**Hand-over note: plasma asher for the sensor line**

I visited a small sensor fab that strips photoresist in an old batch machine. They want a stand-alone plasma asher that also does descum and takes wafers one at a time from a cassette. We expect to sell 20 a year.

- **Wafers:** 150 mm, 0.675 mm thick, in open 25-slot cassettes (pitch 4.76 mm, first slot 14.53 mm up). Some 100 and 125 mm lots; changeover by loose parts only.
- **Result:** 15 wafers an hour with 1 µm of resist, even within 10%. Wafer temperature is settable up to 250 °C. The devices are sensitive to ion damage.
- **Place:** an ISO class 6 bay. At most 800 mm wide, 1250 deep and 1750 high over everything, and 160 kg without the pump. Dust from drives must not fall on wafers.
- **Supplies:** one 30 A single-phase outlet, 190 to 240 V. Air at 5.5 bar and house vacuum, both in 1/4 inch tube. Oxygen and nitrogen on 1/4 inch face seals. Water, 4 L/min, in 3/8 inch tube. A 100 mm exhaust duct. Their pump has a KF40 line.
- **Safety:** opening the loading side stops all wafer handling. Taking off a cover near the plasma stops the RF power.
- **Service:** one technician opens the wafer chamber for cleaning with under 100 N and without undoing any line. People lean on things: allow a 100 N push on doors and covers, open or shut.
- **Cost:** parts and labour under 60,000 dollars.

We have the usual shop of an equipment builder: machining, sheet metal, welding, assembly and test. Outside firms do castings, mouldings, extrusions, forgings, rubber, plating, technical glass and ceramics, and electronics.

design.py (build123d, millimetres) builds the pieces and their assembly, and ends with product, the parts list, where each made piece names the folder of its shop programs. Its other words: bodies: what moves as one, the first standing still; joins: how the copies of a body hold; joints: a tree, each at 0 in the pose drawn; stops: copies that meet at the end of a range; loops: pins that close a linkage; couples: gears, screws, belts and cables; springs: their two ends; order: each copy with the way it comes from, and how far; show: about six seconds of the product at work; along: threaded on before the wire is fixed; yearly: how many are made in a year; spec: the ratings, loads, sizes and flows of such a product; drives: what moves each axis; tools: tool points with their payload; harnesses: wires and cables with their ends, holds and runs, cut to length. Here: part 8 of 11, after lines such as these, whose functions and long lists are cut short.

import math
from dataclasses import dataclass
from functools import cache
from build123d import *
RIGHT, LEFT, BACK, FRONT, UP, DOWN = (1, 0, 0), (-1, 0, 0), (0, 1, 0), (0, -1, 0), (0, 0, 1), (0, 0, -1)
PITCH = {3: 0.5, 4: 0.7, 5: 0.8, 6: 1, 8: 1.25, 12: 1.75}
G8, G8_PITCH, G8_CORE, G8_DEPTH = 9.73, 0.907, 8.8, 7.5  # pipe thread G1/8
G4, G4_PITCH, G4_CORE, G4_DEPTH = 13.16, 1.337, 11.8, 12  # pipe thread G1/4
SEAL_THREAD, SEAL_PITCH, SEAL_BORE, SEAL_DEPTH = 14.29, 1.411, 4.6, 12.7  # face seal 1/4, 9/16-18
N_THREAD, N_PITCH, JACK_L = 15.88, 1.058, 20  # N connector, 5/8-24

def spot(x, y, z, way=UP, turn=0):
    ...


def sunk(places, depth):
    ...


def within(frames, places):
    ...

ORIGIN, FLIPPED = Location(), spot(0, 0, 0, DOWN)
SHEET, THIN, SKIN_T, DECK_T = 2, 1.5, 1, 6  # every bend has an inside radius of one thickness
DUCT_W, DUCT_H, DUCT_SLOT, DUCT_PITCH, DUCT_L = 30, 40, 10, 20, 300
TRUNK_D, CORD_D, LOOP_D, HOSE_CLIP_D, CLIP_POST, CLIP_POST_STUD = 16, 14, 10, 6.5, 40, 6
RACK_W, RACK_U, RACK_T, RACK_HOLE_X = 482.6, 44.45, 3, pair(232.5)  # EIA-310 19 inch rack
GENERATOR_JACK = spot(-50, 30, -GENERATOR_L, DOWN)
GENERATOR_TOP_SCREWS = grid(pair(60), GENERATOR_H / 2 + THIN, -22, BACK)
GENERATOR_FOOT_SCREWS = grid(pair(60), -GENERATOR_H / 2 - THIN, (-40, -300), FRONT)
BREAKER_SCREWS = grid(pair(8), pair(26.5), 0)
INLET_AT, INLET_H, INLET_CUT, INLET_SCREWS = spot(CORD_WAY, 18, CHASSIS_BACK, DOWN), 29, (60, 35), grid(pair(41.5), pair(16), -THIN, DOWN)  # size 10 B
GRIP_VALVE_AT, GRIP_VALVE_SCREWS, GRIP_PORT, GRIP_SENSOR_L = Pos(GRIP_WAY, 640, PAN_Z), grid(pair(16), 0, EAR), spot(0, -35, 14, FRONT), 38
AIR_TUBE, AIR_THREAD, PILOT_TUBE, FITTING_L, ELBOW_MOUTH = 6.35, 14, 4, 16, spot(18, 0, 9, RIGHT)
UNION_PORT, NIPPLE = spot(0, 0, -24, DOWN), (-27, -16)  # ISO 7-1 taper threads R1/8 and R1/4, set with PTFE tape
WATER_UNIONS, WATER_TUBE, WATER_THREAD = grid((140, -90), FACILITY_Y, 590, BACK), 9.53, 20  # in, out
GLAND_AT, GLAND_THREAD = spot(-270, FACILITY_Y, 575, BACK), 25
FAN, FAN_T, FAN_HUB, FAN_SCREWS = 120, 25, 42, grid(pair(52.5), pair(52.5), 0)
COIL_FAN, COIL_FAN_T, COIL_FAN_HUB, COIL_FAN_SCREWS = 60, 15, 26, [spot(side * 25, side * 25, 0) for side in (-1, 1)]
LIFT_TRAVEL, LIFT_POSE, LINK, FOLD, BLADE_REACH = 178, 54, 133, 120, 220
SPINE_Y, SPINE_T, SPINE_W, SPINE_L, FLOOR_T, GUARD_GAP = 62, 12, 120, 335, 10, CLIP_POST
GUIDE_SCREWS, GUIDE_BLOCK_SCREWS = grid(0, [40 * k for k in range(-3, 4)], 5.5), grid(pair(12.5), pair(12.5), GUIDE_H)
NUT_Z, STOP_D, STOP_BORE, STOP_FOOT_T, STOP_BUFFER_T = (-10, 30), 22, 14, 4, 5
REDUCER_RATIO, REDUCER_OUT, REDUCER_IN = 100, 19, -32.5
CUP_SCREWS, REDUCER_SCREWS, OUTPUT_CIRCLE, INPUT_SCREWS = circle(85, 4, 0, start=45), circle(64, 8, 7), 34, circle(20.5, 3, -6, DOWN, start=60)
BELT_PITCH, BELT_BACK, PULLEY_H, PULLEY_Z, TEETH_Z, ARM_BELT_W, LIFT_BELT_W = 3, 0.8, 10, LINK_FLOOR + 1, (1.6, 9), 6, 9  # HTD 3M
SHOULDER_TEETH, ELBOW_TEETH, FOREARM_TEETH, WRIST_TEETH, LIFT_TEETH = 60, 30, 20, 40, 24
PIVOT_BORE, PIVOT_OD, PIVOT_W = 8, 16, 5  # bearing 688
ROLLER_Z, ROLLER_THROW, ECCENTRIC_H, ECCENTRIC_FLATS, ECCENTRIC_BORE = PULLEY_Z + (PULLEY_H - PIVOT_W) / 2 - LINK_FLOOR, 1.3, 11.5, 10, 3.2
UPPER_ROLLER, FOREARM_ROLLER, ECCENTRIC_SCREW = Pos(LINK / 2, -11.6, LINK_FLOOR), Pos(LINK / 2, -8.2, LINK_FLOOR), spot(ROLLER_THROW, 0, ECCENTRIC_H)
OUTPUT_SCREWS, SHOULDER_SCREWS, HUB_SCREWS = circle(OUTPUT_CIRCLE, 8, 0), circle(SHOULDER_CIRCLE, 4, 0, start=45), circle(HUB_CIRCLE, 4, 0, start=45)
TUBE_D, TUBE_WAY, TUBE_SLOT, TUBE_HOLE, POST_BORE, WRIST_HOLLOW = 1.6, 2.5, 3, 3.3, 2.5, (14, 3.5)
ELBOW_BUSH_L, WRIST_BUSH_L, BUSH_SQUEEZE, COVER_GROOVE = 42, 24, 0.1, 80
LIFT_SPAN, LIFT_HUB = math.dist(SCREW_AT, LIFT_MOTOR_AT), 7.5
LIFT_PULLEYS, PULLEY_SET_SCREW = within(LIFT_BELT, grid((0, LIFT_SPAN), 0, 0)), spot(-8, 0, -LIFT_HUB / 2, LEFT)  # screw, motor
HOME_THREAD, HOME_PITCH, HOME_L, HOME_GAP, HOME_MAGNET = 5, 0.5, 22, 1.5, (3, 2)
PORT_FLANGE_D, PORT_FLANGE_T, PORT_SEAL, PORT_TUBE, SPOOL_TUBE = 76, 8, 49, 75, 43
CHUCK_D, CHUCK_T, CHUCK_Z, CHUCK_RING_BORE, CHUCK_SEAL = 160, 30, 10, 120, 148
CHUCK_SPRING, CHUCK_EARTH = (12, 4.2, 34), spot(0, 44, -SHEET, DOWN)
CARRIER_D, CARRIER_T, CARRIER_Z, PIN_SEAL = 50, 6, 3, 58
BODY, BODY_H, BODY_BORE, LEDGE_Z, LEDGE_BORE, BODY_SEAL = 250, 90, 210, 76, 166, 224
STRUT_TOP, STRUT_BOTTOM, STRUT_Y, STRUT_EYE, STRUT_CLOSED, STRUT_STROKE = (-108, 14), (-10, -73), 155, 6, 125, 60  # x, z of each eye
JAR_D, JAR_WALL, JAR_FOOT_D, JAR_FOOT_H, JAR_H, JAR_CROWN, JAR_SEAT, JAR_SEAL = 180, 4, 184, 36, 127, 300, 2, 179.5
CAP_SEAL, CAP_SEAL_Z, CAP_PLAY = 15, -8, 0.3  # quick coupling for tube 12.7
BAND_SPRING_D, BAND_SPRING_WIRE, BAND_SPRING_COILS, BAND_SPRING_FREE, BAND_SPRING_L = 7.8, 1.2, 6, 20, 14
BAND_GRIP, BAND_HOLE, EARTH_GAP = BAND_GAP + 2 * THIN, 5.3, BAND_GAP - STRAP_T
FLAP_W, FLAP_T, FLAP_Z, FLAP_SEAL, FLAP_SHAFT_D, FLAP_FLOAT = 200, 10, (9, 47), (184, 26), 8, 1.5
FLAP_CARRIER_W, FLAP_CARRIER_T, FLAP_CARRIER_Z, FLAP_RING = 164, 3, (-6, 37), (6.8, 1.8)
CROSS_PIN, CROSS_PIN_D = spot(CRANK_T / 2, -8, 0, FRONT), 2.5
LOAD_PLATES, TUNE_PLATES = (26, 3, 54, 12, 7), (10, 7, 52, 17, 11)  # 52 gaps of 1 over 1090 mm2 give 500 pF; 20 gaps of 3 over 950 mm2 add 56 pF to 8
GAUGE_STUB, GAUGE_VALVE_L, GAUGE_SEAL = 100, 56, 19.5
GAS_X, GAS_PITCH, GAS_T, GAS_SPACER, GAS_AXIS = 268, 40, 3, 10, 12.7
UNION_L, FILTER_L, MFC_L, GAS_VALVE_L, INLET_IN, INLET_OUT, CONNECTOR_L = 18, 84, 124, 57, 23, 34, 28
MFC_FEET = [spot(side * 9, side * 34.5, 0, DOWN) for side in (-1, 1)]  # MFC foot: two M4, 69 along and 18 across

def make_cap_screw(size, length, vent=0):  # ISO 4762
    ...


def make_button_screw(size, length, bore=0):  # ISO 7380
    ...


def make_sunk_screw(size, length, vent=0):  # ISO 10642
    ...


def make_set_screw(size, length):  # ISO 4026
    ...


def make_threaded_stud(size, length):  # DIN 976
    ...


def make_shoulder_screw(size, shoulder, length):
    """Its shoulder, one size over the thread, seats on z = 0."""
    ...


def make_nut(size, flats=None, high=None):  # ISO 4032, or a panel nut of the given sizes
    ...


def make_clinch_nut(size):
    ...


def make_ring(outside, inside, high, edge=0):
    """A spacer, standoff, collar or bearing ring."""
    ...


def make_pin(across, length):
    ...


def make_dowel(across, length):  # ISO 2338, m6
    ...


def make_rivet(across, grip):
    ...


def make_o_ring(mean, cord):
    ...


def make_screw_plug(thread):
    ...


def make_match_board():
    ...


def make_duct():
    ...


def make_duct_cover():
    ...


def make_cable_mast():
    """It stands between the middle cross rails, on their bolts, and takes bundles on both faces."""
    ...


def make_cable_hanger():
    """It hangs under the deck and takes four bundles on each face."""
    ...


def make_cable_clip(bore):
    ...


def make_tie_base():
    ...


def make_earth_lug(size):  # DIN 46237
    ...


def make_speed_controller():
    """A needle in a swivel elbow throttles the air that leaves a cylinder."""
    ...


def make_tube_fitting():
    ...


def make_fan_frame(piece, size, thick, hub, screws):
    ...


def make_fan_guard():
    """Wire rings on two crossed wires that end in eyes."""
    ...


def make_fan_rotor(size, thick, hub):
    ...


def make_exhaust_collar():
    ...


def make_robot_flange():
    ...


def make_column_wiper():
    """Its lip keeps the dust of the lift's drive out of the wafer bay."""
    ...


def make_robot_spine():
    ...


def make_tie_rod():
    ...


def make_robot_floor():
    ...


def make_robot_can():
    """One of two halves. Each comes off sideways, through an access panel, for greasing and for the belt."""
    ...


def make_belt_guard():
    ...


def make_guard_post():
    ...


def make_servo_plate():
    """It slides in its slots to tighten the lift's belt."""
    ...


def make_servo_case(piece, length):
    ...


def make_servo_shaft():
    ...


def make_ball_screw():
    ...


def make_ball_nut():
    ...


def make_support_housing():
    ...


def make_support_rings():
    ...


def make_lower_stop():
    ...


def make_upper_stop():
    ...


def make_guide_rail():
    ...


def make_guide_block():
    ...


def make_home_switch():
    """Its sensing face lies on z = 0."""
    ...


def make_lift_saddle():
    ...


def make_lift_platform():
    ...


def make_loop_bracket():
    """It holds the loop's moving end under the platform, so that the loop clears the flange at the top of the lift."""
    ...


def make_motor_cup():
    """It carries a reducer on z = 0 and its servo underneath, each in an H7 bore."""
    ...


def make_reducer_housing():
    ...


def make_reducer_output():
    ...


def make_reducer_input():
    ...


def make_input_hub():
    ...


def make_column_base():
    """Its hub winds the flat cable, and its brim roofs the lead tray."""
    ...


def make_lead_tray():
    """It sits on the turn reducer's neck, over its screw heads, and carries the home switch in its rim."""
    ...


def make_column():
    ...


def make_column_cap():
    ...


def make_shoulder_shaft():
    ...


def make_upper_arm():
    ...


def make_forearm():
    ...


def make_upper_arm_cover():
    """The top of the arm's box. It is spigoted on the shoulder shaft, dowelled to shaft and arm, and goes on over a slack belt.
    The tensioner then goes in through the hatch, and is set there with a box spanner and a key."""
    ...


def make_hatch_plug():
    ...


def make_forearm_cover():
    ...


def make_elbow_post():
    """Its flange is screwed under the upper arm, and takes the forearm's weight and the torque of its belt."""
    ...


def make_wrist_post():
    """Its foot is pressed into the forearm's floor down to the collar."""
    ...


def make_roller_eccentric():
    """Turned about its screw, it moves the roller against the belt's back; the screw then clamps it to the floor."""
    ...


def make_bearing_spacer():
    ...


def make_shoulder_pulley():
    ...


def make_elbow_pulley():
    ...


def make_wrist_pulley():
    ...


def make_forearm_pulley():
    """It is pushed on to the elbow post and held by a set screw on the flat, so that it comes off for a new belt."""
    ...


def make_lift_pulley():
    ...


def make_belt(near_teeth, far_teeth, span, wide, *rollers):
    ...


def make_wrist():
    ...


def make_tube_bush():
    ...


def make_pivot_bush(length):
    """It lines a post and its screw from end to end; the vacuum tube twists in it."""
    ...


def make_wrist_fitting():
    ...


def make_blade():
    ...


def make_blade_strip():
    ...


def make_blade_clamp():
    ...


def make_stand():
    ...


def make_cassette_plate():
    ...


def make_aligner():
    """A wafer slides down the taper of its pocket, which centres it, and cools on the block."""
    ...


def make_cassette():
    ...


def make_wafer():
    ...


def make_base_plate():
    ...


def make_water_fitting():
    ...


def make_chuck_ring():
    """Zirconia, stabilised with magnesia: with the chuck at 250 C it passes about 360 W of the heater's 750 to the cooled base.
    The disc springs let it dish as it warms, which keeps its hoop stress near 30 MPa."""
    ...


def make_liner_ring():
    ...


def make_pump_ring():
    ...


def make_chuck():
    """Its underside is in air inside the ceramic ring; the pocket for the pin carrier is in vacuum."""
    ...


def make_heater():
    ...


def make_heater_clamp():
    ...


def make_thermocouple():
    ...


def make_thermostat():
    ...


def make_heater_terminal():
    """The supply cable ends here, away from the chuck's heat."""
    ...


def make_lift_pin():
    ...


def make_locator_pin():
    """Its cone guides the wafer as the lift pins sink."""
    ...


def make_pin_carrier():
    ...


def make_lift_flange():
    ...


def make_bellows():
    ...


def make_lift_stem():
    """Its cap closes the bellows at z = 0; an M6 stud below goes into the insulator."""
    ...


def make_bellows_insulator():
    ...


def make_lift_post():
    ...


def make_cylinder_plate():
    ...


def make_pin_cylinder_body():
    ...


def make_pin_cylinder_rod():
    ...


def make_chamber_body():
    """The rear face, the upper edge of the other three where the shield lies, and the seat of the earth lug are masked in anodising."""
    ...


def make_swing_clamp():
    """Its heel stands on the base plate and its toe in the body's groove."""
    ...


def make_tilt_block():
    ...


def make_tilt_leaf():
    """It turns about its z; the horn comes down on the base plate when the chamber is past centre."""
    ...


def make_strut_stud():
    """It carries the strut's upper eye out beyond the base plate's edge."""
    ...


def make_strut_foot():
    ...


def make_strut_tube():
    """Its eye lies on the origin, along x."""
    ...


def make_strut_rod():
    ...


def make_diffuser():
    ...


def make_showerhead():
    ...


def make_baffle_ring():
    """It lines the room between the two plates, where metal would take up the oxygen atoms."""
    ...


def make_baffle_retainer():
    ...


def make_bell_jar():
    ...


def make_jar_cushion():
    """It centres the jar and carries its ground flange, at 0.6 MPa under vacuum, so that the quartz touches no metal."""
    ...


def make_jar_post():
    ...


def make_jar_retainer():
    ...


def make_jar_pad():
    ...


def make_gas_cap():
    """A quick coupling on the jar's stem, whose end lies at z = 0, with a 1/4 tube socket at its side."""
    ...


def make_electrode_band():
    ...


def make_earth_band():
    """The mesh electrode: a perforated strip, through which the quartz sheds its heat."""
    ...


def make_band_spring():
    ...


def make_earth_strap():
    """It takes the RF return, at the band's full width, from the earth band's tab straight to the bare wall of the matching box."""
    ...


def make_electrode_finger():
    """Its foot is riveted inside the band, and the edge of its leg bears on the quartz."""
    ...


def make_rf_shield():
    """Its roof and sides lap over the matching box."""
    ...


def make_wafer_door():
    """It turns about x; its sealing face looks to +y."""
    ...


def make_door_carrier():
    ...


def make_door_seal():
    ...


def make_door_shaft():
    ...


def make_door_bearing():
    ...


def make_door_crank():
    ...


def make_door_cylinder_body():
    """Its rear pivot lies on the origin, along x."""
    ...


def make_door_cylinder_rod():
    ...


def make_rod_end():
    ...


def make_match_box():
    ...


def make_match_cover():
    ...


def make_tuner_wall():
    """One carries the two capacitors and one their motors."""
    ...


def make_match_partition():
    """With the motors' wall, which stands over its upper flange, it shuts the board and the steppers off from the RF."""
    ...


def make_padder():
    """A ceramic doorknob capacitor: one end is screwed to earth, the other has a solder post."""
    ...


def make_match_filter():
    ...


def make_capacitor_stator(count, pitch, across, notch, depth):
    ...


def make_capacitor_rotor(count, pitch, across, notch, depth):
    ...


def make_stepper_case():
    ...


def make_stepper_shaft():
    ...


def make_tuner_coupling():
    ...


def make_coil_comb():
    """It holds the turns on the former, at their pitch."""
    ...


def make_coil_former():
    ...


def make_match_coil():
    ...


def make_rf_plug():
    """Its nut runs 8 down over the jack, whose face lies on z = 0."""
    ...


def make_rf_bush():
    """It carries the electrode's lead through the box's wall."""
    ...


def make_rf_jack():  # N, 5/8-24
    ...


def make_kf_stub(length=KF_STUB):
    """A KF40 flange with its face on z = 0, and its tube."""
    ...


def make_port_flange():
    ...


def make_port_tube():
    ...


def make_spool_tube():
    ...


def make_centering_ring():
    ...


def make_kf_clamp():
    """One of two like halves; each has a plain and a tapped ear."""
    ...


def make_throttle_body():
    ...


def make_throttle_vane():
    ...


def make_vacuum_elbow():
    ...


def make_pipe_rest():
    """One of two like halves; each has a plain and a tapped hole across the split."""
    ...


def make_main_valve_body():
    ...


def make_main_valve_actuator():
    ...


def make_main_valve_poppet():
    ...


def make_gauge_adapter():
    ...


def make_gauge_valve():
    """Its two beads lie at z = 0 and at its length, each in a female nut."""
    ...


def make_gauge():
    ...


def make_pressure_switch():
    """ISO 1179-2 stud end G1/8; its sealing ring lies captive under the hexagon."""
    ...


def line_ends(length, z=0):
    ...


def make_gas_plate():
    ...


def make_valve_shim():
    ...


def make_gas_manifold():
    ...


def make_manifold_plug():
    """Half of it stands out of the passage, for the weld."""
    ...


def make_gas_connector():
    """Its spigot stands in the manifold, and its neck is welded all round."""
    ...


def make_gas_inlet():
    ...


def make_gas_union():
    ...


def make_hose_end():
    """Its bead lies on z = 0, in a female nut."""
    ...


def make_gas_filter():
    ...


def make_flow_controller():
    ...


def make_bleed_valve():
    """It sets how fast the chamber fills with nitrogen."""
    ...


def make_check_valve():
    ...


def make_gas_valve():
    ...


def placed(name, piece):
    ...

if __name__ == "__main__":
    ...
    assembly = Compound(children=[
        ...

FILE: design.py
        *placed("Fan rotor", make_fan_rotor(FAN, FAN_T, FAN_HUB)),  # Fan rotor
        *placed("Fan guard", make_fan_guard()),  # Fan guard
        *placed("Fan screw", make_button_screw(4, 35)),  # Fan screw
        *placed("Exhaust collar", make_exhaust_collar()),  # Exhaust collar
        *placed("Short duct", make_duct()),  # Short duct
        *placed("Short duct cover", make_duct_cover()),  # Short duct cover
        *placed("Cable mast", make_cable_mast()),  # Cable mast
        *placed("Cable hanger", make_cable_hanger()),  # Cable hanger
        *placed("Long standoff", make_guard_post()),  # Long standoff
        *placed("Hose clip", make_cable_clip(HOSE_CLIP_D)),  # Hose clip
        *placed("Cord clip", make_cable_clip(CORD_D)),  # Cord clip
        *placed("Trunk clip", make_cable_clip(TRUNK_D)),  # Trunk clip
        *placed("Tie base", make_tie_base()),  # Tie base
        *placed("Robot flange", make_robot_flange()),  # Robot flange
        *placed("Column wiper", make_column_wiper()),  # Column wiper
        *placed("Robot screw", make_button_screw(6, 16)),  # Robot screw
        *placed("Robot spine", make_robot_spine()),  # Robot spine
        *placed("Tie rod", make_tie_rod()),  # Tie rod
        *placed("Lower stop", make_lower_stop()),  # Lower stop
        *placed("Upper stop", make_upper_stop()),  # Upper stop
        *placed("Stop buffer", make_ring(STOP_D, STOP_BORE, STOP_BUFFER_T)),  # Stop buffer
        *placed("Robot top screw", make_button_screw(6, 20)),  # Robot top screw
        *placed("Robot floor", make_robot_floor()),  # Robot floor
        *placed("Short bolt", make_cap_screw(6, 20)),  # Short bolt
        *placed("Robot can", make_robot_can()),  # Robot can
        *placed("Belt guard", make_belt_guard()),  # Belt guard
        *placed("Servo plate", make_servo_plate()),  # Servo plate
        *placed("Flange screw", make_cap_screw(4, 12)),  # Flange screw
        *placed("Lift servo case", make_servo_case("Lift servo case", 120)),  # Lift servo case
        *placed("Lift servo shaft", make_servo_shaft()),  # Lift servo shaft
        *placed("Lift pulley", make_lift_pulley()),  # Lift pulley
        *placed("Short set screw", make_set_screw(3, 4)),  # Short set screw
        *placed("Lift belt", make_belt(LIFT_TEETH, LIFT_TEETH, LIFT_SPAN, LIFT_BELT_W)),  # Lift belt
        *placed("Ball screw", make_ball_screw()),  # Ball screw
        *placed("Ball nut", make_ball_nut()),  # Ball nut
        *placed("Block screw", make_cap_screw(4, 20)),  # Block screw
        *placed("Support housing", make_support_housing()),  # Support housing
        *placed("Support rings", make_support_rings()),  # Support rings
        *placed("Top bearing outer", make_ring(22, 13, 7, 0.3)),  # Top bearing outer
        *placed("Top bearing inner", make_ring(12.5, 8, 7)),  # Top bearing inner
        *placed("Guide rail", make_guide_rail()),  # Guide rail
        *placed("Guide block", make_guide_block()),  # Guide block
        *placed("Rail screw", make_cap_screw(3, 12)),  # Rail screw
        *placed("Lift saddle", make_lift_saddle()),  # Lift saddle
        *placed("Lift platform", make_lift_platform()),  # Lift platform
        *placed("Loop bracket", make_loop_bracket()),  # Loop bracket
        *placed("Loop clip", make_cable_clip(LOOP_D)),  # Loop clip
        *placed("Home switch", make_home_switch()),  # Home switch
        *placed("Home nut", make_nut(HOME_THREAD, 8, 2.5)),  # Home nut
        *placed("Home magnet", make_pin(*HOME_MAGNET)),  # Home magnet
        *placed("Motor cup", make_motor_cup()),  # Motor cup
        *placed("Reducer housing", make_reducer_housing()),  # Reducer housing
        *placed("Reducer output", make_reducer_output()),  # Reducer output
        *placed("Reducer input", make_reducer_input()),  # Reducer input
        *placed("Input hub", make_input_hub()),  # Input hub
        *placed("Long set screw", make_set_screw(3, 8)),  # Long set screw
        *placed("Gear screw", make_cap_screw(3, 10)),  # Gear screw
        *placed("Arm servo case", make_servo_case("Arm servo case", 82)),  # Arm servo case
        *placed("Arm servo shaft", make_servo_shaft()),  # Arm servo shaft
        *placed("Column base", make_column_base()),  # Column base
        *placed("Lead tray", make_lead_tray()),  # Lead tray
        *placed("Column", make_column()),  # Column
        *placed("Column cap", make_column_cap()),  # Column cap
        *placed("Shoulder shaft", make_shoulder_shaft()),  # Shoulder shaft
        *placed("Shoulder pulley", make_shoulder_pulley()),  # Shoulder pulley
        *placed("Shoulder pulley screw", make_sunk_screw(3, 16)),  # Shoulder pulley screw
        *placed("Upper arm", make_upper_arm()),  # Upper arm
        *placed("Upper arm cover", make_upper_arm_cover()),  # Upper arm cover
        *placed("Hatch plug", make_hatch_plug()),  # Hatch plug
        *placed("Forearm", make_forearm()),  # Forearm
        *placed("Forearm cover", make_forearm_cover()),  # Forearm cover
        *placed("Elbow post", make_elbow_post()),  # Elbow post
        *placed("Elbow post screw", make_sunk_screw(3, 8)),  # Elbow post screw
        *placed("Wrist post", make_wrist_post()),  # Wrist post
        *placed("Post screw", make_button_screw(5, 8, POST_BORE + 0.2)),  # Post screw
        *placed("Hub bearing outer", make_ring(PIVOT_OD, 11, PIVOT_W, 0.2)),  # Hub bearing outer
        *placed("Hub bearing inner", make_ring(10.6, PIVOT_BORE, PIVOT_W, 0.2)),  # Hub bearing inner
        *placed("Bearing spacer", make_bearing_spacer()),  # Bearing spacer
        *placed("Elbow pulley", make_elbow_pulley()),  # Elbow pulley
        *placed("Forearm pulley", make_forearm_pulley()),  # Forearm pulley
        *placed("Wrist pulley", make_wrist_pulley()),  # Wrist pulley
        *placed("Upper arm belt", make_belt(SHOULDER_TEETH, ELBOW_TEETH, LINK, ARM_BELT_W, UPPER_ROLLER)),  # Upper arm belt
        *placed("Forearm belt", make_belt(FOREARM_TEETH, WRIST_TEETH, LINK, ARM_BELT_W, FOREARM_ROLLER)),  # Forearm belt
        *placed("Roller eccentric", make_roller_eccentric()),  # Roller eccentric
        *placed("Roller bearing outer", make_ring(PIVOT_OD, 11, PIVOT_W, 0.2)),  # Roller bearing outer
        *placed("Roller bearing inner", make_ring(10.6, PIVOT_BORE, PIVOT_W, 0.2)),  # Roller bearing inner
        *placed("Roller spacer", make_ring(10, PIVOT_BORE + 0.1, ROLLER_Z - 0.05)),  # Roller spacer
        *placed("Long button screw", make_button_screw(3, 16)),  # Long button screw
        *placed("Wrist", make_wrist()),  # Wrist
        *placed("Effector screw", make_sunk_screw(3, 12)),  # Effector screw
        *placed("Wrist plug", make_set_screw(4, 4)),  # Wrist plug
        *placed("Tube bush", make_tube_bush()),  # Tube bush
        *placed("Elbow bush", make_pivot_bush(ELBOW_BUSH_L)),  # Elbow bush
        *placed("Wrist bush", make_pivot_bush(WRIST_BUSH_L)),  # Wrist bush
        *placed("Wrist fitting", make_wrist_fitting()),  # Wrist fitting
        *placed("Blade", make_blade()),  # Blade
        *placed("Blade strip", make_blade_strip()),  # Blade strip
        *placed("Blade seal", make_o_ring(4, 1)),  # Blade seal
        *placed("Blade clamp", make_blade_clamp()),  # Blade clamp
        *placed("Stand", make_stand()),  # Stand
        *placed("Cassette plate", make_cassette_plate()),  # Cassette plate
        *placed("Aligner", make_aligner()),  # Aligner
        *placed("Cassette", make_cassette()),  # Cassette
        *placed("Wafer", make_wafer()),  # Wafer
        *placed("Base plate", make_base_plate()),  # Base plate
        *placed("Water plug", make_screw_plug(G4)),  # Water plug
        *placed("Water fitting", make_water_fitting()),  # Water fitting
        *placed("Chuck ring", make_chuck_ring()),  # Chuck ring
        *placed("Chuck seal", make_o_ring(CHUCK_SEAL, 3.5)),  # Chuck seal
        *placed("Chuck", make_chuck()),  # Chuck
        *placed("Chuck spring", make_ring(*CHUCK_SPRING)),  # Chuck spring
        *placed("Chuck screw", make_cap_screw(4, 80)),  # Chuck screw
        *placed("Heater", make_heater()),  # Heater
        *placed("Heater clamp", make_heater_clamp()),  # Heater clamp
        *placed("Small cap screw", make_cap_screw(3, 8)),  # Small cap screw
        *placed("Chuck earth lug", make_earth_lug(4)),  # Chuck earth lug
        *placed("Thermocouple", make_thermocouple()),  # Thermocouple
        *placed("Thermostat", make_thermostat()),  # Thermostat
        *placed("Heater terminal", make_heater_terminal()),  # Heater terminal
        *placed("Lift pin", make_lift_pin()),  # Lift pin
        *placed("Locator pin", make_locator_pin()),  # Locator pin
        *placed("Pin carrier", make_pin_carrier()),  # Pin carrier
        *placed("Carrier screw", make_sunk_screw(4, 12, 1)),  # Carrier screw
        *placed("Lift flange", make_lift_flange()),  # Lift flange
        *placed("Lift seal", make_o_ring(PIN_SEAL, 2.5)),  # Lift seal
        *placed("Bellows", make_bellows()),  # Bellows
        *placed("Lift stem", make_lift_stem()),  # Lift stem
        *placed("Bellows insulator", make_bellows_insulator()),  # Bellows insulator
        *placed("Insulator stud", make_threaded_stud(6, 16)),  # Insulator stud
        *placed("Lift post", make_lift_post()),  # Lift post
        *placed("Cylinder plate", make_cylinder_plate()),  # Cylinder plate
        *placed("Cylinder plate screw", make_sunk_screw(4, 12)),  # Cylinder plate screw
        *placed("Pin cylinder body", make_pin_cylinder_body()),  # Pin cylinder body
        *placed("Pin cylinder rod", make_pin_cylinder_rod()),  # Pin cylinder rod
        *placed("Pin cylinder screw", make_sunk_screw(5, 12)),  # Pin cylinder screw
        *placed("Liner ring", make_liner_ring()),  # Liner ring
        *placed("Pump ring", make_pump_ring()),  # Pump ring
        *placed("Swing clamp", make_swing_clamp()),  # Swing clamp
        *placed("Dowel", make_dowel(3, 12)),  # Dowel
        *placed("Tilt block", make_tilt_block()),  # Tilt block
        *placed("Tilt block screw", make_cap_screw(5, 25)),  # Tilt block screw
        *placed("Tilt pin", make_dowel(8, 100)),  # Tilt pin
        *placed("Chamber body", make_chamber_body()),  # Chamber body
        *placed("Body seal", make_o_ring(BODY_SEAL, 3.5)),  # Body seal
        *placed("Tilt leaf", make_tilt_leaf()),  # Tilt leaf
        *placed("Strut stud", make_strut_stud()),  # Strut stud
        *placed("Strut foot", make_strut_foot()),  # Strut foot
        *placed("Strut tube", make_strut_tube()),  # Strut tube
        *placed("Strut rod", make_strut_rod()),  # Strut rod
        *placed("Strut pivot", make_shoulder_screw(5, STRUT_EYE + 1, 8)),  # Strut pivot
        *placed("Baffle retainer", make_baffle_retainer()),  # Baffle retainer
        *placed("Showerhead", make_showerhead()),  # Showerhead
        *placed("Baffle ring", make_baffle_ring()),  # Baffle ring
        *placed("Diffuser", make_diffuser()),  # Diffuser
        *placed("Baffle screw", make_cap_screw(4, 20, 1)),  # Baffle screw
        *placed("Bell jar", make_bell_jar()),  # Bell jar
        *placed("Jar seal", make_o_ring(JAR_SEAL, 3.5)),  # Jar seal
        *placed("Jar cushion", make_jar_cushion()),  # Jar cushion
        *placed("Jar stud", make_threaded_stud(6, 25)),  # Jar stud
        *placed("Jar post", make_jar_post()),  # Jar post
        *placed("Jar retainer", make_jar_retainer()),  # Jar retainer
        *placed("Jar pad", make_jar_pad()),  # Jar pad
        *placed("Jar screw", make_cap_screw(6, 25)),  # Jar screw
        *placed("Gas cap", make_gas_cap()),  # Gas cap
        *placed("Gas cap seal", make_o_ring(CAP_SEAL, 2.5)),  # Gas cap seal
        *placed("Electrode band", make_electrode_band()),  # Electrode band
        *placed("Electrode finger", make_electrode_finger()),  # Electrode finger
        *placed("Finger rivet", make_rivet(2.5, 2.7)),  # Finger rivet
        *placed("Earth band", make_earth_band()),  # Earth band
        *placed("Band screw", make_shoulder_screw(4, BAND_GRIP + BAND_SPRING_L, 6)),  # Band screw
        *placed("Band spring", make_band_spring()),  # Band spring
        *placed("Earth strap", make_earth_strap()),  # Earth strap
        *placed("RF shield", make_rf_shield()),  # RF shield
        *placed("Wafer door", make_wafer_door()),  # Wafer door
        *placed("Door seal", make_door_seal()),  # Door seal
        *placed("Door shaft", make_door_shaft()),  # Door shaft
        *placed("Door carrier", make_door_carrier()),  # Door carrier
        *placed("Float screw", make_shoulder_screw(4, FLAP_CARRIER_T + 2 * FLAP_FLOAT, 4)),  # Float screw
        *placed("Float ring", make_o_ring(*FLAP_RING)),  # Float ring

        *placed("Door bearing", make_door_bearing()),  # Door bearing
        *placed("Door bearing screw", make_cap_screw(4, 30)),  # Door bearing screw
        *placed("Door crank", make_door_crank()),  # Door crank
        *placed("Crank pin", make_dowel(CROSS_PIN_D, 16)),  # Crank pin
        *placed("Door cylinder body", make_door_cylinder_body()),  # Door cylinder body
        *placed("Door cylinder rod", make_door_cylinder_rod()),  # Door cylinder rod
        *placed("Rod end", make_rod_end()),  # Rod end
        *placed("Rod nut", make_nut(6, 10, 3)),  # Rod nut
        *placed("Rod pivot", make_shoulder_screw(5, 10, 6)),  # Rod pivot
        *placed("Cylinder pivot", make_shoulder_screw(5, 20, 8)),  # Cylinder pivot
        *placed("Cylinder spacer", make_ring(10, 6.1, 6)),  # Cylinder spacer
        *placed("Speed controller", make_speed_controller()),  # Speed controller
        *placed("Match box", make_match_box()),  # Match box
        *placed("Match cover", make_match_cover()),  # Match cover
        *placed("Coil fan frame", make_fan_frame("Coil fan frame", COIL_FAN, COIL_FAN_T, COIL_FAN_HUB, COIL_FAN_SCREWS)),  # Coil fan frame
        *placed("Coil fan rotor", make_fan_rotor(COIL_FAN, COIL_FAN_T, COIL_FAN_HUB)),  # Coil fan rotor
        *placed("Fan tapping screw", make_button_screw(5, 10)),  # Fan tapping screw
        *placed("Chamber handle screw", make_button_screw(5, 8)),  # Chamber handle screw
        *placed("Tuner wall", make_tuner_wall()),  # Tuner wall
        *placed("Capacitor stator", make_capacitor_stator(*LOAD_PLATES)),  # Capacitor stator
        *placed("Capacitor rotor", make_capacitor_rotor(*LOAD_PLATES)),  # Capacitor rotor
        *placed("Tune capacitor stator", make_capacitor_stator(*TUNE_PLATES)),  # Tune capacitor stator
        *placed("Tune capacitor rotor", make_capacitor_rotor(*TUNE_PLATES)),  # Tune capacitor rotor
        *placed("Stepper case", make_stepper_case()),  # Stepper case
        *placed("Stepper shaft", make_stepper_shaft()),  # Stepper shaft
        *placed("Tuner coupling", make_tuner_coupling()),  # Tuner coupling
        *placed("Coupling set screw", make_set_screw(3, 5)),  # Coupling set screw
        *placed("Coil former", make_coil_former()),  # Coil former
        *placed("Match coil", make_match_coil()),  # Match coil
        *placed("Coil comb", make_coil_comb()),  # Coil comb
        *placed("RF jack", make_rf_jack()),  # RF jack
        *placed("RF plug", make_rf_plug()),  # RF plug
        *placed("RF bush", make_rf_bush()),  # RF bush
        *placed("Jack nut", make_nut(N_THREAD, 19, 3)),  # Jack nut
        *placed("Match filter", make_match_filter()),  # Match filter
        *placed("Match partition", make_match_partition()),  # Match partition
        *placed("Padder", make_padder()),  # Padder
        *placed("Match board", make_match_board()),  # Match board
        *placed("Port flange", make_port_flange()),  # Port flange
        *placed("Port seal", make_o_ring(PORT_SEAL, 3)),  # Port seal
        *placed("Port screw", make_cap_screw(5, 16)),  # Port screw
        *placed("Port tube", make_port_tube()),  # Port tube
        *placed("KF stub", make_kf_stub()),  # KF stub
        *placed("Spool tube", make_spool_tube()),  # Spool tube
        *placed("Centering ring", make_centering_ring()),  # Centering ring
        *placed("Centering seal", make_o_ring(47, 5)),  # Centering seal
        *placed("KF clamp", make_kf_clamp()),  # KF clamp
        *placed("KF screw", make_cap_screw(5, 20)),  # KF screw
        *placed("Throttle body", make_throttle_body()),  # Throttle body
        *placed("Throttle vane", make_throttle_vane()),  # Throttle vane
        *placed("Vacuum elbow", make_vacuum_elbow()),  # Vacuum elbow
        *placed("Pipe rest", make_pipe_rest()),  # Pipe rest
        *placed("Main valve body", make_main_valve_body()),  # Main valve body
        *placed("Main valve actuator", make_main_valve_actuator()),  # Main valve actuator
        *placed("Main valve poppet", make_main_valve_poppet()),  # Main valve poppet
        *placed("Gauge adapter", make_gauge_adapter()),  # Gauge adapter
        *placed("Gauge seal", make_o_ring(GAUGE_SEAL, 2.5)),  # Gauge seal
        *placed("Gauge valve", make_gauge_valve()),  # Gauge valve
        *placed("Gauge", make_gauge()),  # Gauge
        *placed("Vacuum switch", make_pressure_switch()),  # Vacuum switch
        *placed("Atmosphere switch", make_pressure_switch()),  # Atmosphere switch
        *placed("Gas plate", make_gas_plate()),  # Gas plate
        *placed("Gas plate spacer", make_ring(10, 4.3, GAS_SPACER)),  # Gas plate spacer
        *placed("Gas inlet", make_gas_inlet()),  # Gas inlet
        *placed("Inlet nut", make_nut(SEAL_THREAD, 19, 4)),  # Inlet nut
        *placed("Gas union", make_gas_union()),  # Gas union
        *placed("Gas filter", make_gas_filter()),  # Gas filter
        *placed("Oxygen controller", make_flow_controller()),  # Oxygen controller
        *placed("Nitrogen controller", make_flow_controller()),  # Nitrogen controller
        *placed("Bleed valve", make_bleed_valve()),  # Bleed valve
        *placed("Check valve", make_check_valve()),  # Check valve
        *placed("Gas valve", make_gas_valve()),  # Gas valve
        *placed("Tube fitting", make_tube_fitting()),  # Tube fitting
        *placed("Valve shim", make_valve_shim()),  # Valve shim
        *placed("Gas manifold", make_gas_manifold()),  # Gas manifold
        *placed("Manifold plug", make_manifold_plug()),  # Manifold plug
        *placed("Gas connector", make_gas_connector()),  # Gas connector
        *placed("Hose end", make_hose_end()),  # Hose end
        *placed("Sheet screw", make_button_screw(4, 8)),  # Sheet screw
        *placed("Corner screw", make_button_screw(4, 6)),  # Corner screw
        *placed("Tuner screw", make_button_screw(3, 6)),  # Tuner screw
        *placed("Stand screw", make_cap_screw(6, 16)),  # Stand screw
        *placed("Servo screw", make_cap_screw(4, 10)),  # Servo screw
        *placed("Arm screw", make_sunk_screw(3, 10)),  # Arm screw
        *placed("Plain nut", make_nut(4)),  # Plain nut
        *placed("Rail nut", make_nut(6)),  # Rail nut
        *placed("Clinch nut", make_clinch_nut(4)),  # Clinch nut
    ])


# ---------------------------------------------------------------- What each piece is

def thread_list(is_male, places, across, length, pitch):
    """Each thread runs from its place into the face."""
    return [{"male": is_male, "d": across, "pitch": pitch or PITCH[across], "from": point(place), "to": point(place, -length)} for place in places]


def male(places, across, length, pitch=None):
    return thread_list(True, places, across, length, pitch)


def female(places, across, length, pitch=None):
    return thread_list(False, places, across, length, pitch)


def seal_threads(beads, length):
    return male(sunk(beads, 4.8), SEAL_THREAD, length - 4.8, SEAL_PITCH)


def point(place, out=0):
    return [round(c, 3) for c in (place * Pos(0, 0, out)).position]


def heading(place):
    return [round(c, 4) + 0 for c in place.z_axis.direction]


def made(folder, material, finish, threads=None):
    return {"folder": folder, "material": material, "finish": finish, **({"threads": threads} if threads else {})}


def bought(name, material, finish, grams, threads=None, **more):
    return {"bought": name, "material": material, "finish": finish, "grams": grams, **({"threads": threads} if threads else {}), **more}


def fastener(name):
    return {"bought": name, "material": "stainless steel", "finish": STAINLESS}


def cable_clip(bore):
    return bought(f"cable clip, P form, {bore}", "PA6", BLACK_PLASTIC, bore / 10)


def pressure_switch(kind):
    return bought(f"{kind}, G1/8 with FKM seal, 24 V 1 A", "stainless steel 316L", STAINLESS, 110, male([ORIGIN], G8, 6, G8_PITCH))


TUBE_STEEL, SHEET_STEEL, VACUUM_STEEL = "mild steel S235", "steel DC01", "stainless steel 316L"
SHEET_ALLOY, PLATE_ALLOY, ALUMINA, QUARTZ = "aluminium 5052-H32", "aluminium 6061-T6", "ceramic Al2O3", "quartz glass"
GREY, BLACK, RACK_GREY, BLACK_PLASTIC = "#9a9da1 paint", "#1c1e1b paint", "#9b998d paint", "black plastic"
BARE, STAINLESS, SOLDER_MASK, LAMINATE = "aluminium", "stainless steel", "#1c6b34 plastic", "#b5c28a plastic"
ANODISED, HARD_ANODISED, BLACK_ANODISED = "anodised aluminium", "grey anodised aluminium", "black anodised aluminium"
PTFE_COAT = "dark grey paint"
GENERATOR = "RF generator 13.56 MHz 600 W, air cooled, 190 to 240 V"
CONTROLLER = "temperature controller 96 x 48, 190 to 240 V"
BALL_SCREW = "ball screw and nut 12 x 4, thread 323 long, 8.8 kN"
REDUCER = "strain wave reducer, hollow unit 14, 100 to 1, 7.8 N m, bore 14"
GAS_STRUT = "gas spring 6/15 with eyes, stroke 60, 185 long, 250 N"
WELD_STUD = bought("weld stud M4 x 10, ISO 13918 PT, AlMg3", "aluminium", BARE, 0.4, male([Pos(0, 0, 10)], 4, 9.2))
INTERLOCK = bought("magnetic interlock switch, two reed contacts, 24 V 2 A", "PBT-GF30", "red plastic", 25)
LONG_STANDOFF = bought("hexagon standoff M4 x 40, male and female", "brass", "nickel", 13,
                       male([ORIGIN], 4, CLIP_POST_STUD) + female([Pos(0, 0, GUARD_GAP)], 4, 9))
FLOW_BLOCK_THREADS = seal_threads(line_ends(MFC_L, GAS_AXIS), 22) + female(MFC_FEET, 4, 6)

# The screws of robot, wafer door, tuner and all shoulder screws are set with thread lock, and plugs with thread sealant.
PIECES = {
    # Frame
    "Front post": made("front_post", TUBE_STEEL, BLACK),
    "Rear post": made("rear_post", TUBE_STEEL, BLACK),
    "Side rail": made("side_rail", TUBE_STEEL, BLACK),
    "Cross rail": made("cross_rail", TUBE_STEEL, BLACK),
    "Facility rail": made("facility_rail", TUBE_STEEL, BLACK),
    "Facility plate": made("facility_plate", SHEET_STEEL, BLACK),
    "Valve bracket": made("valve_bracket", SHEET_STEEL, BLACK),
    "Foot plate": made("foot_plate", TUBE_STEEL, BLACK),
    "Levelling foot": bought("levelling foot M12 x 90, base 45", "stainless steel", "chrome", 150, male([spot(0, 0, 28, DOWN)], 12, 92)),
    "Levelling nut": fastener("ISO4032 M12"),
    "Rack frame": made("rack_frame", SHEET_STEEL, BLACK),
    "Hinge arm": made("hinge_arm", TUBE_STEEL, BLACK),
    "Latch keeper": made("latch_keeper", SHEET_STEEL, BLACK),
    "Left skin": made("left_skin", SHEET_STEEL, BLACK),
    "Right skin": made("right_skin", SHEET_STEEL, BLACK),
    "Rail sleeve": bought("steel spacer sleeve 10 x 6.4 x 23.5", "steel", "zinc steel", 8.5),
    "Deck": made("deck", PLATE_ALLOY, BLACK_ANODISED),
    "Long bolt": fastener("ISO4762 M6x40"),
    "Deck grommet": bought("rubber grommet for hole 32, wall 6", "rubber", "black rubber", 4),
    "Floor pan": made("floor_pan", SHEET_ALLOY, BARE),
    "Bolt": fastener("ISO4762 M6x35"),
    # Door and covers
    "Door": made("door", SHEET_ALLOY, GREY),
    "Door lug": made("door_lug", SHEET_ALLOY, GREY),
    "Door stay": made("door_stay", TUBE_STEEL, BLACK),
    "Stay washer": {"bought": "NYLON M6"},
    "Stay track": made("stay_track", TUBE_STEEL, BLACK),
    "Door pivot": bought("shoulder screw 6 x 8, M5", "stainless steel", STAINLESS, 5, male([ORIGIN], 5, 6)),
    "Door buffer": bought("rubber door stop 18 x 57, stud M5", "rubber", "black rubber", 20, male([ORIGIN], 5, 8)),
    "Latch housing": bought("flush slide latch 21 x 83, snap-in, sprung", "PA6", BLACK_PLASTIC, 16),
    "Latch slider": bought("flush slide latch 21 x 83, snap-in, sprung", "PA6", BLACK_PLASTIC, 12),
    "Access panel": made("access_panel", SHEET_ALLOY, BLACK),
    "Panel screw": fastener("ISO7380 M5x10"),
    "Panel clinch nut": fastener("CLINCH M5"),
    "Recessed pull": bought("recessed pull 154 x 37, snap-in", "ABS", BLACK_PLASTIC, 24),
    "Round socket": bought("panel socket mini-DIN 6, snap-in, 5 V", "brass", "nickel", 9),
    "Flat socket": bought("panel socket USB-A, snap-in, 5 V", "PBT-GF30", "nickel", 6),
    "Earth lug": bought("ring terminal M5 for 6 mm2", "copper", "tin", 2),
    "Earth nut": fastener("ISO4032 M5"),
    "Bond lug": bought("ring terminal M4 for 2.5 mm2", "copper", "tin", 2),
    "Hood": made("hood", SHEET_ALLOY, GREY),
    "Console": made("console", SHEET_ALLOY, GREY),
    "Left upper side": made("left_upper_side", SHEET_ALLOY, BLACK),
    "Right upper side": made("right_upper_side", SHEET_ALLOY, BLACK),
    "Side peg": fastener("ISO4762 M4x5"),
    "Left corner post": made("left_corner_post", SHEET_ALLOY, BLACK),
    "Right corner post": made("right_corner_post", SHEET_ALLOY, BLACK),
    "Upper rear panel": made("upper_rear_panel", SHEET_ALLOY, BLACK),
    "Lower rear panel": made("lower_rear_panel", SHEET_ALLOY, BLACK),
    "Bulkhead": made("bulkhead", SHEET_ALLOY, BARE),
    "Small grommet": bought("rubber grommet for hole 14, wall 1.5", "rubber", "black rubber", 1),
    "Lid": made("lid", "PC ESD", "clear"),
    "Hinge pad": made("hinge_pad", "PC ESD", "clear"),
    "Fixed leaf": bought("torque hinge 40 x 40, 1.2 N m, with stop", "zinc", "black paint", 32),
    "Moving leaf": bought("torque hinge 40 x 40, 1.2 N m, with stop", "zinc", "black paint", 27),
    "Leaf screw": fastener("ISO10642 M4x16"),
    "Lid knob": bought("mushroom knob 22, M4", "bakelite", BLACK_PLASTIC, 6, female([spot(0, 0, 0, DOWN)], 4, 9)),
    "Button screw": fastener("ISO7380 M4x12"),
    "Lid magnet": {"bought": "MAGNET 6x3"},
    "Lid switch": INTERLOCK,
    "Switch screw": fastener("ISO10642 M3x8"),
    "Switch nut": fastener("ISO4032 M3"),
    "Cover switch": INTERLOCK,
    "Small button screw": fastener("ISO7380 M3x8"),
    "Cover magnet": {"bought": "MAGNET 12x3"},
    # Console fittings
    "Screen case": bought("open frame touch monitor 15 inch, 24 V 20 W", "steel", "#c9cdd6 paint", 2600),
    "Screen glass": bought("open frame touch monitor 15 inch, 24 V 20 W", "glass", "#38c4cf plastic", 700),
    "Screen bar": made("screen_bar", SHEET_ALLOY, GREY),
    "Screen clamp": made("screen_clamp", SHEET_ALLOY, BARE),
    "Stop body": bought("emergency stop button 22, head 40, latching", "PA6", BLACK_PLASTIC, 14, male([ORIGIN], 22, 14, 1)),
    "Stop head": bought("emergency stop button 22, head 40, latching", "PA6", "#e2281e plastic", 14),
    "Stop nut": bought("panel nut M22 x 1", "PA6", BLACK_PLASTIC, 4, female([Pos(0, 0, 5)], 22, 5, 1)),
    "Stop contacts": bought("clip-on contact block, 2 NC, 240 V 6 A", "PA6", "grey plastic", 28),
    "Button body": bought("square push button 24, bush 16, 240 V 3 A", "PA6", "#3a3c3e plastic", 9, male([ORIGIN], 16, 14, 1)),
    "Button cap": bought("square push button 24, bush 16, 240 V 3 A", "PC", "#e8e8de plastic", 2),
    "Button nut": bought("panel nut M16 x 1", "PA6", BLACK_PLASTIC, 1, female([Pos(0, 0, 4)], 16, 4, 1)),
    # Rack units
    "Rack screw": fastener("ISO7380 M5x12"),
    "Generator panel": made("generator_panel", SHEET_ALLOY, RACK_GREY),
    "Long handle": made("long_handle", "stainless steel 304", STAINLESS),
    "Generator case": bought(GENERATOR, "aluminium", "#b9b7a6 paint", 10900, female(sunk(GENERATOR_TOP_SCREWS + GENERATOR_FOOT_SCREWS, THIN), 4, 8)
        + male(sunk([GENERATOR_JACK], -JACK_L), N_THREAD, 12, N_PITCH)),
    "Generator keypad": bought(GENERATOR, "PET", "#6c7070 plastic", 12),
    "Generator display": bought(GENERATOR, "glass", "#33482f plastic", 10),
    "Generator keys": bought(GENERATOR, "PET", "#23262b plastic", 1),
    "Generator grilles": bought(GENERATOR, "steel", "#2a2b29 paint", 70),
    "Generator tray": made("generator_tray", SHEET_ALLOY, BARE),
    "Generator angle": made("generator_angle", SHEET_ALLOY, BARE),
    "Generator face screw": {"bought": "ISO7380 M4x8", "finish": "blackened steel"},
    "Generator rest": made("generator_rest", SHEET_ALLOY, BARE),
    "Power panel": made("power_panel", SHEET_ALLOY, RACK_GREY),
    "Short handle": made("short_handle", "stainless steel 304", STAINLESS),
    "Breaker": bought("rocker circuit breaker, two poles, 250 V, 10 to 30 A", "PBT-GF30", BLACK_PLASTIC, 130, female(sunk(BREAKER_SCREWS, RACK_T), 3, 7)),
    "Power lamp": bought("indicator lamp 32 x 21, red, 230 V, snap-in", "PC", "#b4201c plastic", 10),
    "Controller case": bought(CONTROLLER, "ABS", "#25272a plastic", 170),
    "Controller display": bought(CONTROLLER, "acrylic", "#3c5a55 plastic", 3),
    "Controller keys": bought(CONTROLLER, "PET", "#b4b8bc plastic", 2),
    "Controller clamp": bought("panel clip for a 96 x 48 instrument", "acetal", "white plastic", 12),
    "Power chassis": made("power_chassis", SHEET_ALLOY, BARE),
    "Chassis stud": WELD_STUD,
    "Mains inlet": bought("heavy-duty bulkhead housing 10 B with pin insert, 2 poles and earth, 690 V 40 A", "aluminium", "grey paint", 150,
        female(sunk(INLET_SCREWS, THIN), 4, 7)),
    "Power lid": made("power_lid", SHEET_ALLOY, BARE),
    "DIN rail": bought("DIN rail 35 x 7.5, 200 long", "steel", "zinc steel", 70),
    "Contactor": bought("contactor 32 A, coil 190 to 240 V, with holding contact, clips on DIN rail", "PA6", "grey plastic", 420),
    "Safety relay": bought("safety relay, two monitored channels, supply 190 to 240 V, contacts 6 A, clips on DIN rail", "PA6", "yellow plastic", 210),
    "Terminal": bought("distribution block, 6 clamps of 2.5 mm2, 450 V 24 A, clips on DIN rail", "PA6", "grey plastic", 32),
    "Earth terminal": bought("earth block, 2 clamps of 6 mm2 and 6 of 2.5 mm2, clips on DIN rail and bonds it", "PA6", "#8fb53a plastic", 42),
    "Fuse terminal": bought("fuse terminal 6 mm2 with fuse 5 x 20, T 2 A 250 V, clips on DIN rail", "PA6", BLACK_PLASTIC, 16),
    "Supply": bought("power supply 24 V 150 W, input 190 to 240 V", "aluminium", BARE, 480),
    "Heater relay": bought("solid state relay 240 V 25 A", "PBT-GF30", BLACK_PLASTIC, 90),
    # Controls and utilities
    "Control panel": made("control_panel", SHEET_ALLOY, RACK_GREY),
    "Control grommet": bought("rubber grommet for hole 32, wall 3", "rubber", "black rubber", 3),
    "Main board": made("main_board", "FR4", SOLDER_MASK),
    "Robot board": made("robot_board", "FR4", SOLDER_MASK),
    "Distribution board": made("distribution_board", "FR4", SOLDER_MASK),
    "Short standoff": {"bought": "STANDOFF M3x10"},
    "Computer": bought("fanless industrial computer 24 V 40 W", "aluminium", "dark grey paint", 3000),
    "Servo drive": bought("servo drive 100 W, 190 to 240 V", "ABS", "dark grey plastic", 800),
    "Valve bank": bought("solenoid valve bank, 7 valves, 24 V, with regulator", "aluminium", BARE, 1100),
    "Grip valve": bought("vacuum solenoid valve 3/2, 24 V 1 W, outlet M5", "aluminium", BARE, 90, female([GRIP_PORT], 5, 6)),
    "Grip sensor": bought("suction flow sensor 0 to 3 L/min with switch output, 24 V, M5 with seal to tube 1.6", "PBT-GF30", "grey plastic", 15,
        male([ORIGIN], 5, 4)),
    "Air union": bought("push-in bulkhead union for tube 6.35, M14 x 1", "brass", "nickel", 25, male([ORIGIN], AIR_THREAD, 24, 1)),
    "Air connector": bought("push-in bulkhead connector, tube 6.35 to Rc1/8, M14 x 1", "brass", "nickel", 25,
        male([ORIGIN], AIR_THREAD, 24, 1) + female([UNION_PORT], G8, 10, G8_PITCH)),
    "Air union nut": bought("panel nut M14 x 1", "brass", "nickel", 3, female([Pos(0, 0, 4)], AIR_THREAD, 4, 1)),
    "Air regulator": bought("air filter and regulator 0.5 to 7 bar with gauge, nipple R1/8, outlet for tube 6.35", "aluminium", "light grey paint", 190,
        male([Pos(0, 0, NIPPLE[1])], G8, 10, G8_PITCH)),
    "Water union": bought("push-in bulkhead union for tube 9.53, M20 x 1", "brass", "nickel", 55, male([ORIGIN], WATER_THREAD, 24, 1)),
    "Water connector": bought("push-in bulkhead connector, tube 9.53 to Rc1/4, M20 x 1", "brass", "nickel", 55,
        male([ORIGIN], WATER_THREAD, 24, 1) + female([UNION_PORT], G4, 10, G4_PITCH)),
    "Water union nut": bought("panel nut M20 x 1", "brass", "nickel", 6, female([Pos(0, 0, 4)], WATER_THREAD, 4, 1)),
    "Flow switch": bought("water flow switch 2 L/min, R1/4 to tube 9.53, 24 V", "PA6-GF30", BLACK_PLASTIC, 80,
        male([Pos(0, 0, NIPPLE[1])], G4, 10, G4_PITCH)),
    "Drip tray": made("drip_tray", "acetal (POM)", "white plastic"),
    "Drip tray screw": fastener("ISO7380 M4x10"),
    "Cable gland": bought("cable gland M25 x 1.5", "PA6", BLACK_PLASTIC, 18, male([ORIGIN], GLAND_THREAD, 10, 1.5)),
    "Gland nut": bought("panel nut M25 x 1.5", "PA6", BLACK_PLASTIC, 3, female([Pos(0, 0, 5)], GLAND_THREAD, 5, 1.5)),
    "Mains plug": bought("locking mains plug NEMA L6-30P, 250 V 30 A", "PA6", BLACK_PLASTIC, 130),
    "Fan frame": bought("fan 120 x 25 with brushless motor, 24 V 4 W", "PBT-GF30", BLACK_PLASTIC, 110),
    "Fan rotor": bought("fan 120 x 25 with brushless motor, 24 V 4 W", "PBT-GF30", BLACK_PLASTIC, 50),
    "Fan guard": bought("wire finger guard for a fan 120", "steel", "nickel", 28),
    "Fan screw": fastener("ISO7380 M4x35"),
    "Exhaust collar": bought("flanged duct collar 100", "steel", "zinc steel", 160),
    # Cable ways
    "Short duct": bought(f"slotted wiring duct {DUCT_W} x {DUCT_H}, {DUCT_L} long", "PVC", "grey plastic", 50),
    "Short duct cover": bought(f"cover for wiring duct {DUCT_W}, {DUCT_L} long", "PVC", "grey plastic", 23, flexible=True),
    "Cable mast": made("cable_mast", SHEET_ALLOY, BARE),
    "Cable hanger": made("cable_hanger", SHEET_ALLOY, BARE),
    "Long standoff": LONG_STANDOFF,
    "Hose clip": cable_clip(HOSE_CLIP_D),
    "Cord clip": cable_clip(CORD_D),
    "Trunk clip": cable_clip(TRUNK_D),
    "Tie base": bought("cable tie base 19 x 19, acrylic adhesive, 85 C", "PA6", "white plastic", 0.7),
    # Robot: lift
    "Robot flange": made("robot_flange", PLATE_ALLOY, ANODISED),
    "Column wiper": bought("wiper ring 100 x 108 x 4", "rubber PU", "#2a6fc9 plastic", 5),
    "Robot screw": fastener("ISO7380 M6x16"),
    "Robot spine": made("robot_spine", PLATE_ALLOY, ANODISED),
    "Tie rod": made("tie_rod", PLATE_ALLOY, ANODISED),
    "Lower stop": made("lower_stop", PLATE_ALLOY, ANODISED),
    "Upper stop": made("upper_stop", PLATE_ALLOY, ANODISED),
    "Stop buffer": bought("buffer ring 22 x 14 x 5, 90 Shore A", "rubber PU", "black rubber", 1.4),
    "Robot top screw": fastener("ISO7380 M6x20"),
    "Robot floor": made("robot_floor", PLATE_ALLOY, ANODISED),
    "Short bolt": fastener("ISO4762 M6x20"),
    "Robot can": made("robot_can", SHEET_ALLOY, ANODISED),
    "Belt guard": made("belt_guard", SHEET_ALLOY, ANODISED),
    "Servo plate": made("servo_plate", PLATE_ALLOY, ANODISED),
    "Flange screw": fastener("ISO4762 M4x12"),
    "Lift servo case": bought("servo motor 40, 100 W, 0.32 N m, with brake and encoder", "aluminium", "black paint", 675),
    "Lift servo shaft": bought("servo motor 40, 100 W, 0.32 N m, with brake and encoder", "steel", "bright steel", 22),
    "Lift pulley": bought("timing pulley HTD 3M, 24 teeth, 9 mm belt, bore 8, keyed", "aluminium", BARE, 14, female([PULLEY_SET_SCREW], 3, 4)),
    "Short set screw": fastener("ISO4026 M3x4"),
    "Lift belt": bought("timing belt round-tooth 3 mm, 9 wide, endless, 276 long, 92 teeth", "rubber", "black rubber", 6, flexible=True),
    "Ball screw": bought(BALL_SCREW, "bearing steel", "bright steel", 295),
    "Ball nut": bought(BALL_SCREW, "bearing steel", "grey steel", 137),
    "Block screw": fastener("ISO4762 M4x20"),
    "Support housing": bought("flanged support with paired angular contact bearings, bore 10, and lock nut", "steel", "blackened steel", 190),
    "Support rings": bought("flanged support with paired angular contact bearings, bore 10, and lock nut", "bearing steel", "bright steel", 30),
    "Top bearing outer": {"bought": "BEARING 608"},
    "Top bearing inner": {"bought": "BEARING 608"},
    "Guide rail": bought("miniature profile rail 15, 280 long, with carriage", "bearing steel", "bright steel", 300),
    "Guide block": bought("miniature profile rail 15, 280 long, with carriage", "bearing steel", "grey steel", 92, female(GUIDE_BLOCK_SCREWS, 3, 4.5)),
    "Rail screw": fastener("ISO4762 M3x12"),
    "Lift saddle": made("lift_saddle", PLATE_ALLOY, ANODISED),
    "Lift platform": made("lift_platform", PLATE_ALLOY, ANODISED),
    "Loop bracket": made("loop_bracket", SHEET_ALLOY, ANODISED),
    "Loop clip": cable_clip(LOOP_D),
    "Home switch": bought("Hall switch M5 x 0.5, 22 long, 24 V", "stainless steel", STAINLESS, 3, male([ORIGIN], HOME_THREAD, HOME_L, HOME_PITCH)),
    "Home nut": fastener("ISO4035 M5x0.5"),
    "Home magnet": {"bought": "MAGNET 3x2"},
    # Robot: column and arm
    "Motor cup": made("motor_cup", PLATE_ALLOY, ANODISED),
    "Reducer housing": bought(REDUCER, "alloy steel", "grey steel", 483),
    "Reducer output": bought(REDUCER, "bearing steel", "bright steel", 142, female(sunk(OUTPUT_SCREWS, -REDUCER_OUT), 3, 6)),
    "Reducer input": bought(REDUCER, "alloy steel", "bright steel", 74, female(within(Pos(0, 0, REDUCER_IN), sunk(INPUT_SCREWS, 6)), 3, 4.5)),
    "Input hub": made("input_hub", "stainless steel 304", STAINLESS),
    "Long set screw": fastener("ISO4026 M3x8"),
    "Gear screw": fastener("ISO4762 M3x10"),
    "Arm servo case": bought("servo motor 40, 100 W, 0.32 N m, with encoder", "aluminium", "black paint", 460),
    "Arm servo shaft": bought("servo motor 40, 100 W, 0.32 N m, with encoder", "steel", "bright steel", 22),
    "Column base": made("column_base", PLATE_ALLOY, PTFE_COAT),
    "Lead tray": made("lead_tray", PLATE_ALLOY, PTFE_COAT),
    "Column": made("column", PLATE_ALLOY, ANODISED),
    "Column cap": made("column_cap", PLATE_ALLOY, ANODISED),
    "Shoulder shaft": made("shoulder_shaft", "stainless steel 304", STAINLESS),
    "Shoulder pulley": made("shoulder_pulley", PLATE_ALLOY, ANODISED),
    "Shoulder pulley screw": fastener("ISO10642 M3x16"),
    "Upper arm": made("upper_arm", PLATE_ALLOY, ANODISED),
    "Upper arm cover": made("upper_arm_cover", PLATE_ALLOY, ANODISED),
    "Hatch plug": bought("blanking plug for hole 20", "silicone", "black rubber", 1),
    "Forearm": made("forearm", PLATE_ALLOY, ANODISED),
    "Forearm cover": made("forearm_cover", PLATE_ALLOY, ANODISED),
    "Elbow post": made("elbow_post", "stainless steel 17-4PH", STAINLESS),
    "Elbow post screw": fastener("ISO10642 M3x8"),
    "Wrist post": made("wrist_post", "stainless steel 17-4PH", STAINLESS),
    "Post screw": bought("hollow button screw M5 x 8, bore 2.7", "stainless steel", STAINLESS, 2, male([ORIGIN], 5, 8)),
    "Hub bearing outer": {"bought": "BEARING 688"},
    "Hub bearing inner": {"bought": "BEARING 688"},
    "Bearing spacer": made("bearing_spacer", "stainless steel 304", STAINLESS),
    "Elbow pulley": made("elbow_pulley", PLATE_ALLOY, ANODISED),
    "Forearm pulley": made("forearm_pulley", PLATE_ALLOY, ANODISED),
    "Wrist pulley": made("wrist_pulley", PLATE_ALLOY, ANODISED),
    "Upper arm belt": bought("timing belt round-tooth 3 mm, 6 wide, endless, 408 long, 136 teeth", "rubber", "black rubber", 6, flexible=True),
    "Forearm belt": bought("timing belt round-tooth 3 mm, 6 wide, endless, 360 long, 120 teeth", "rubber", "black rubber", 5, flexible=True),
    "Roller eccentric": made("roller_eccentric", "stainless steel 304", STAINLESS),
    "Roller bearing outer": {"bought": "BEARING 688"},
    "Roller bearing inner": {"bought": "BEARING 688"},
    "Roller spacer": bought("spacer ring 10 x 8.1 x 3.45", "stainless steel", STAINLESS, 0.7),
    "Long button screw": fastener("ISO7380 M3x16"),
    "Wrist": made("wrist", PLATE_ALLOY, ANODISED),
    "Effector screw": fastener("ISO10642 M3x12"),
    "Wrist plug": fastener("ISO4026 M4x4"),
    "Tube bush": bought("silicone cable bush 3.4 x 1.6 x 5", "silicone", "red rubber", 0.05),
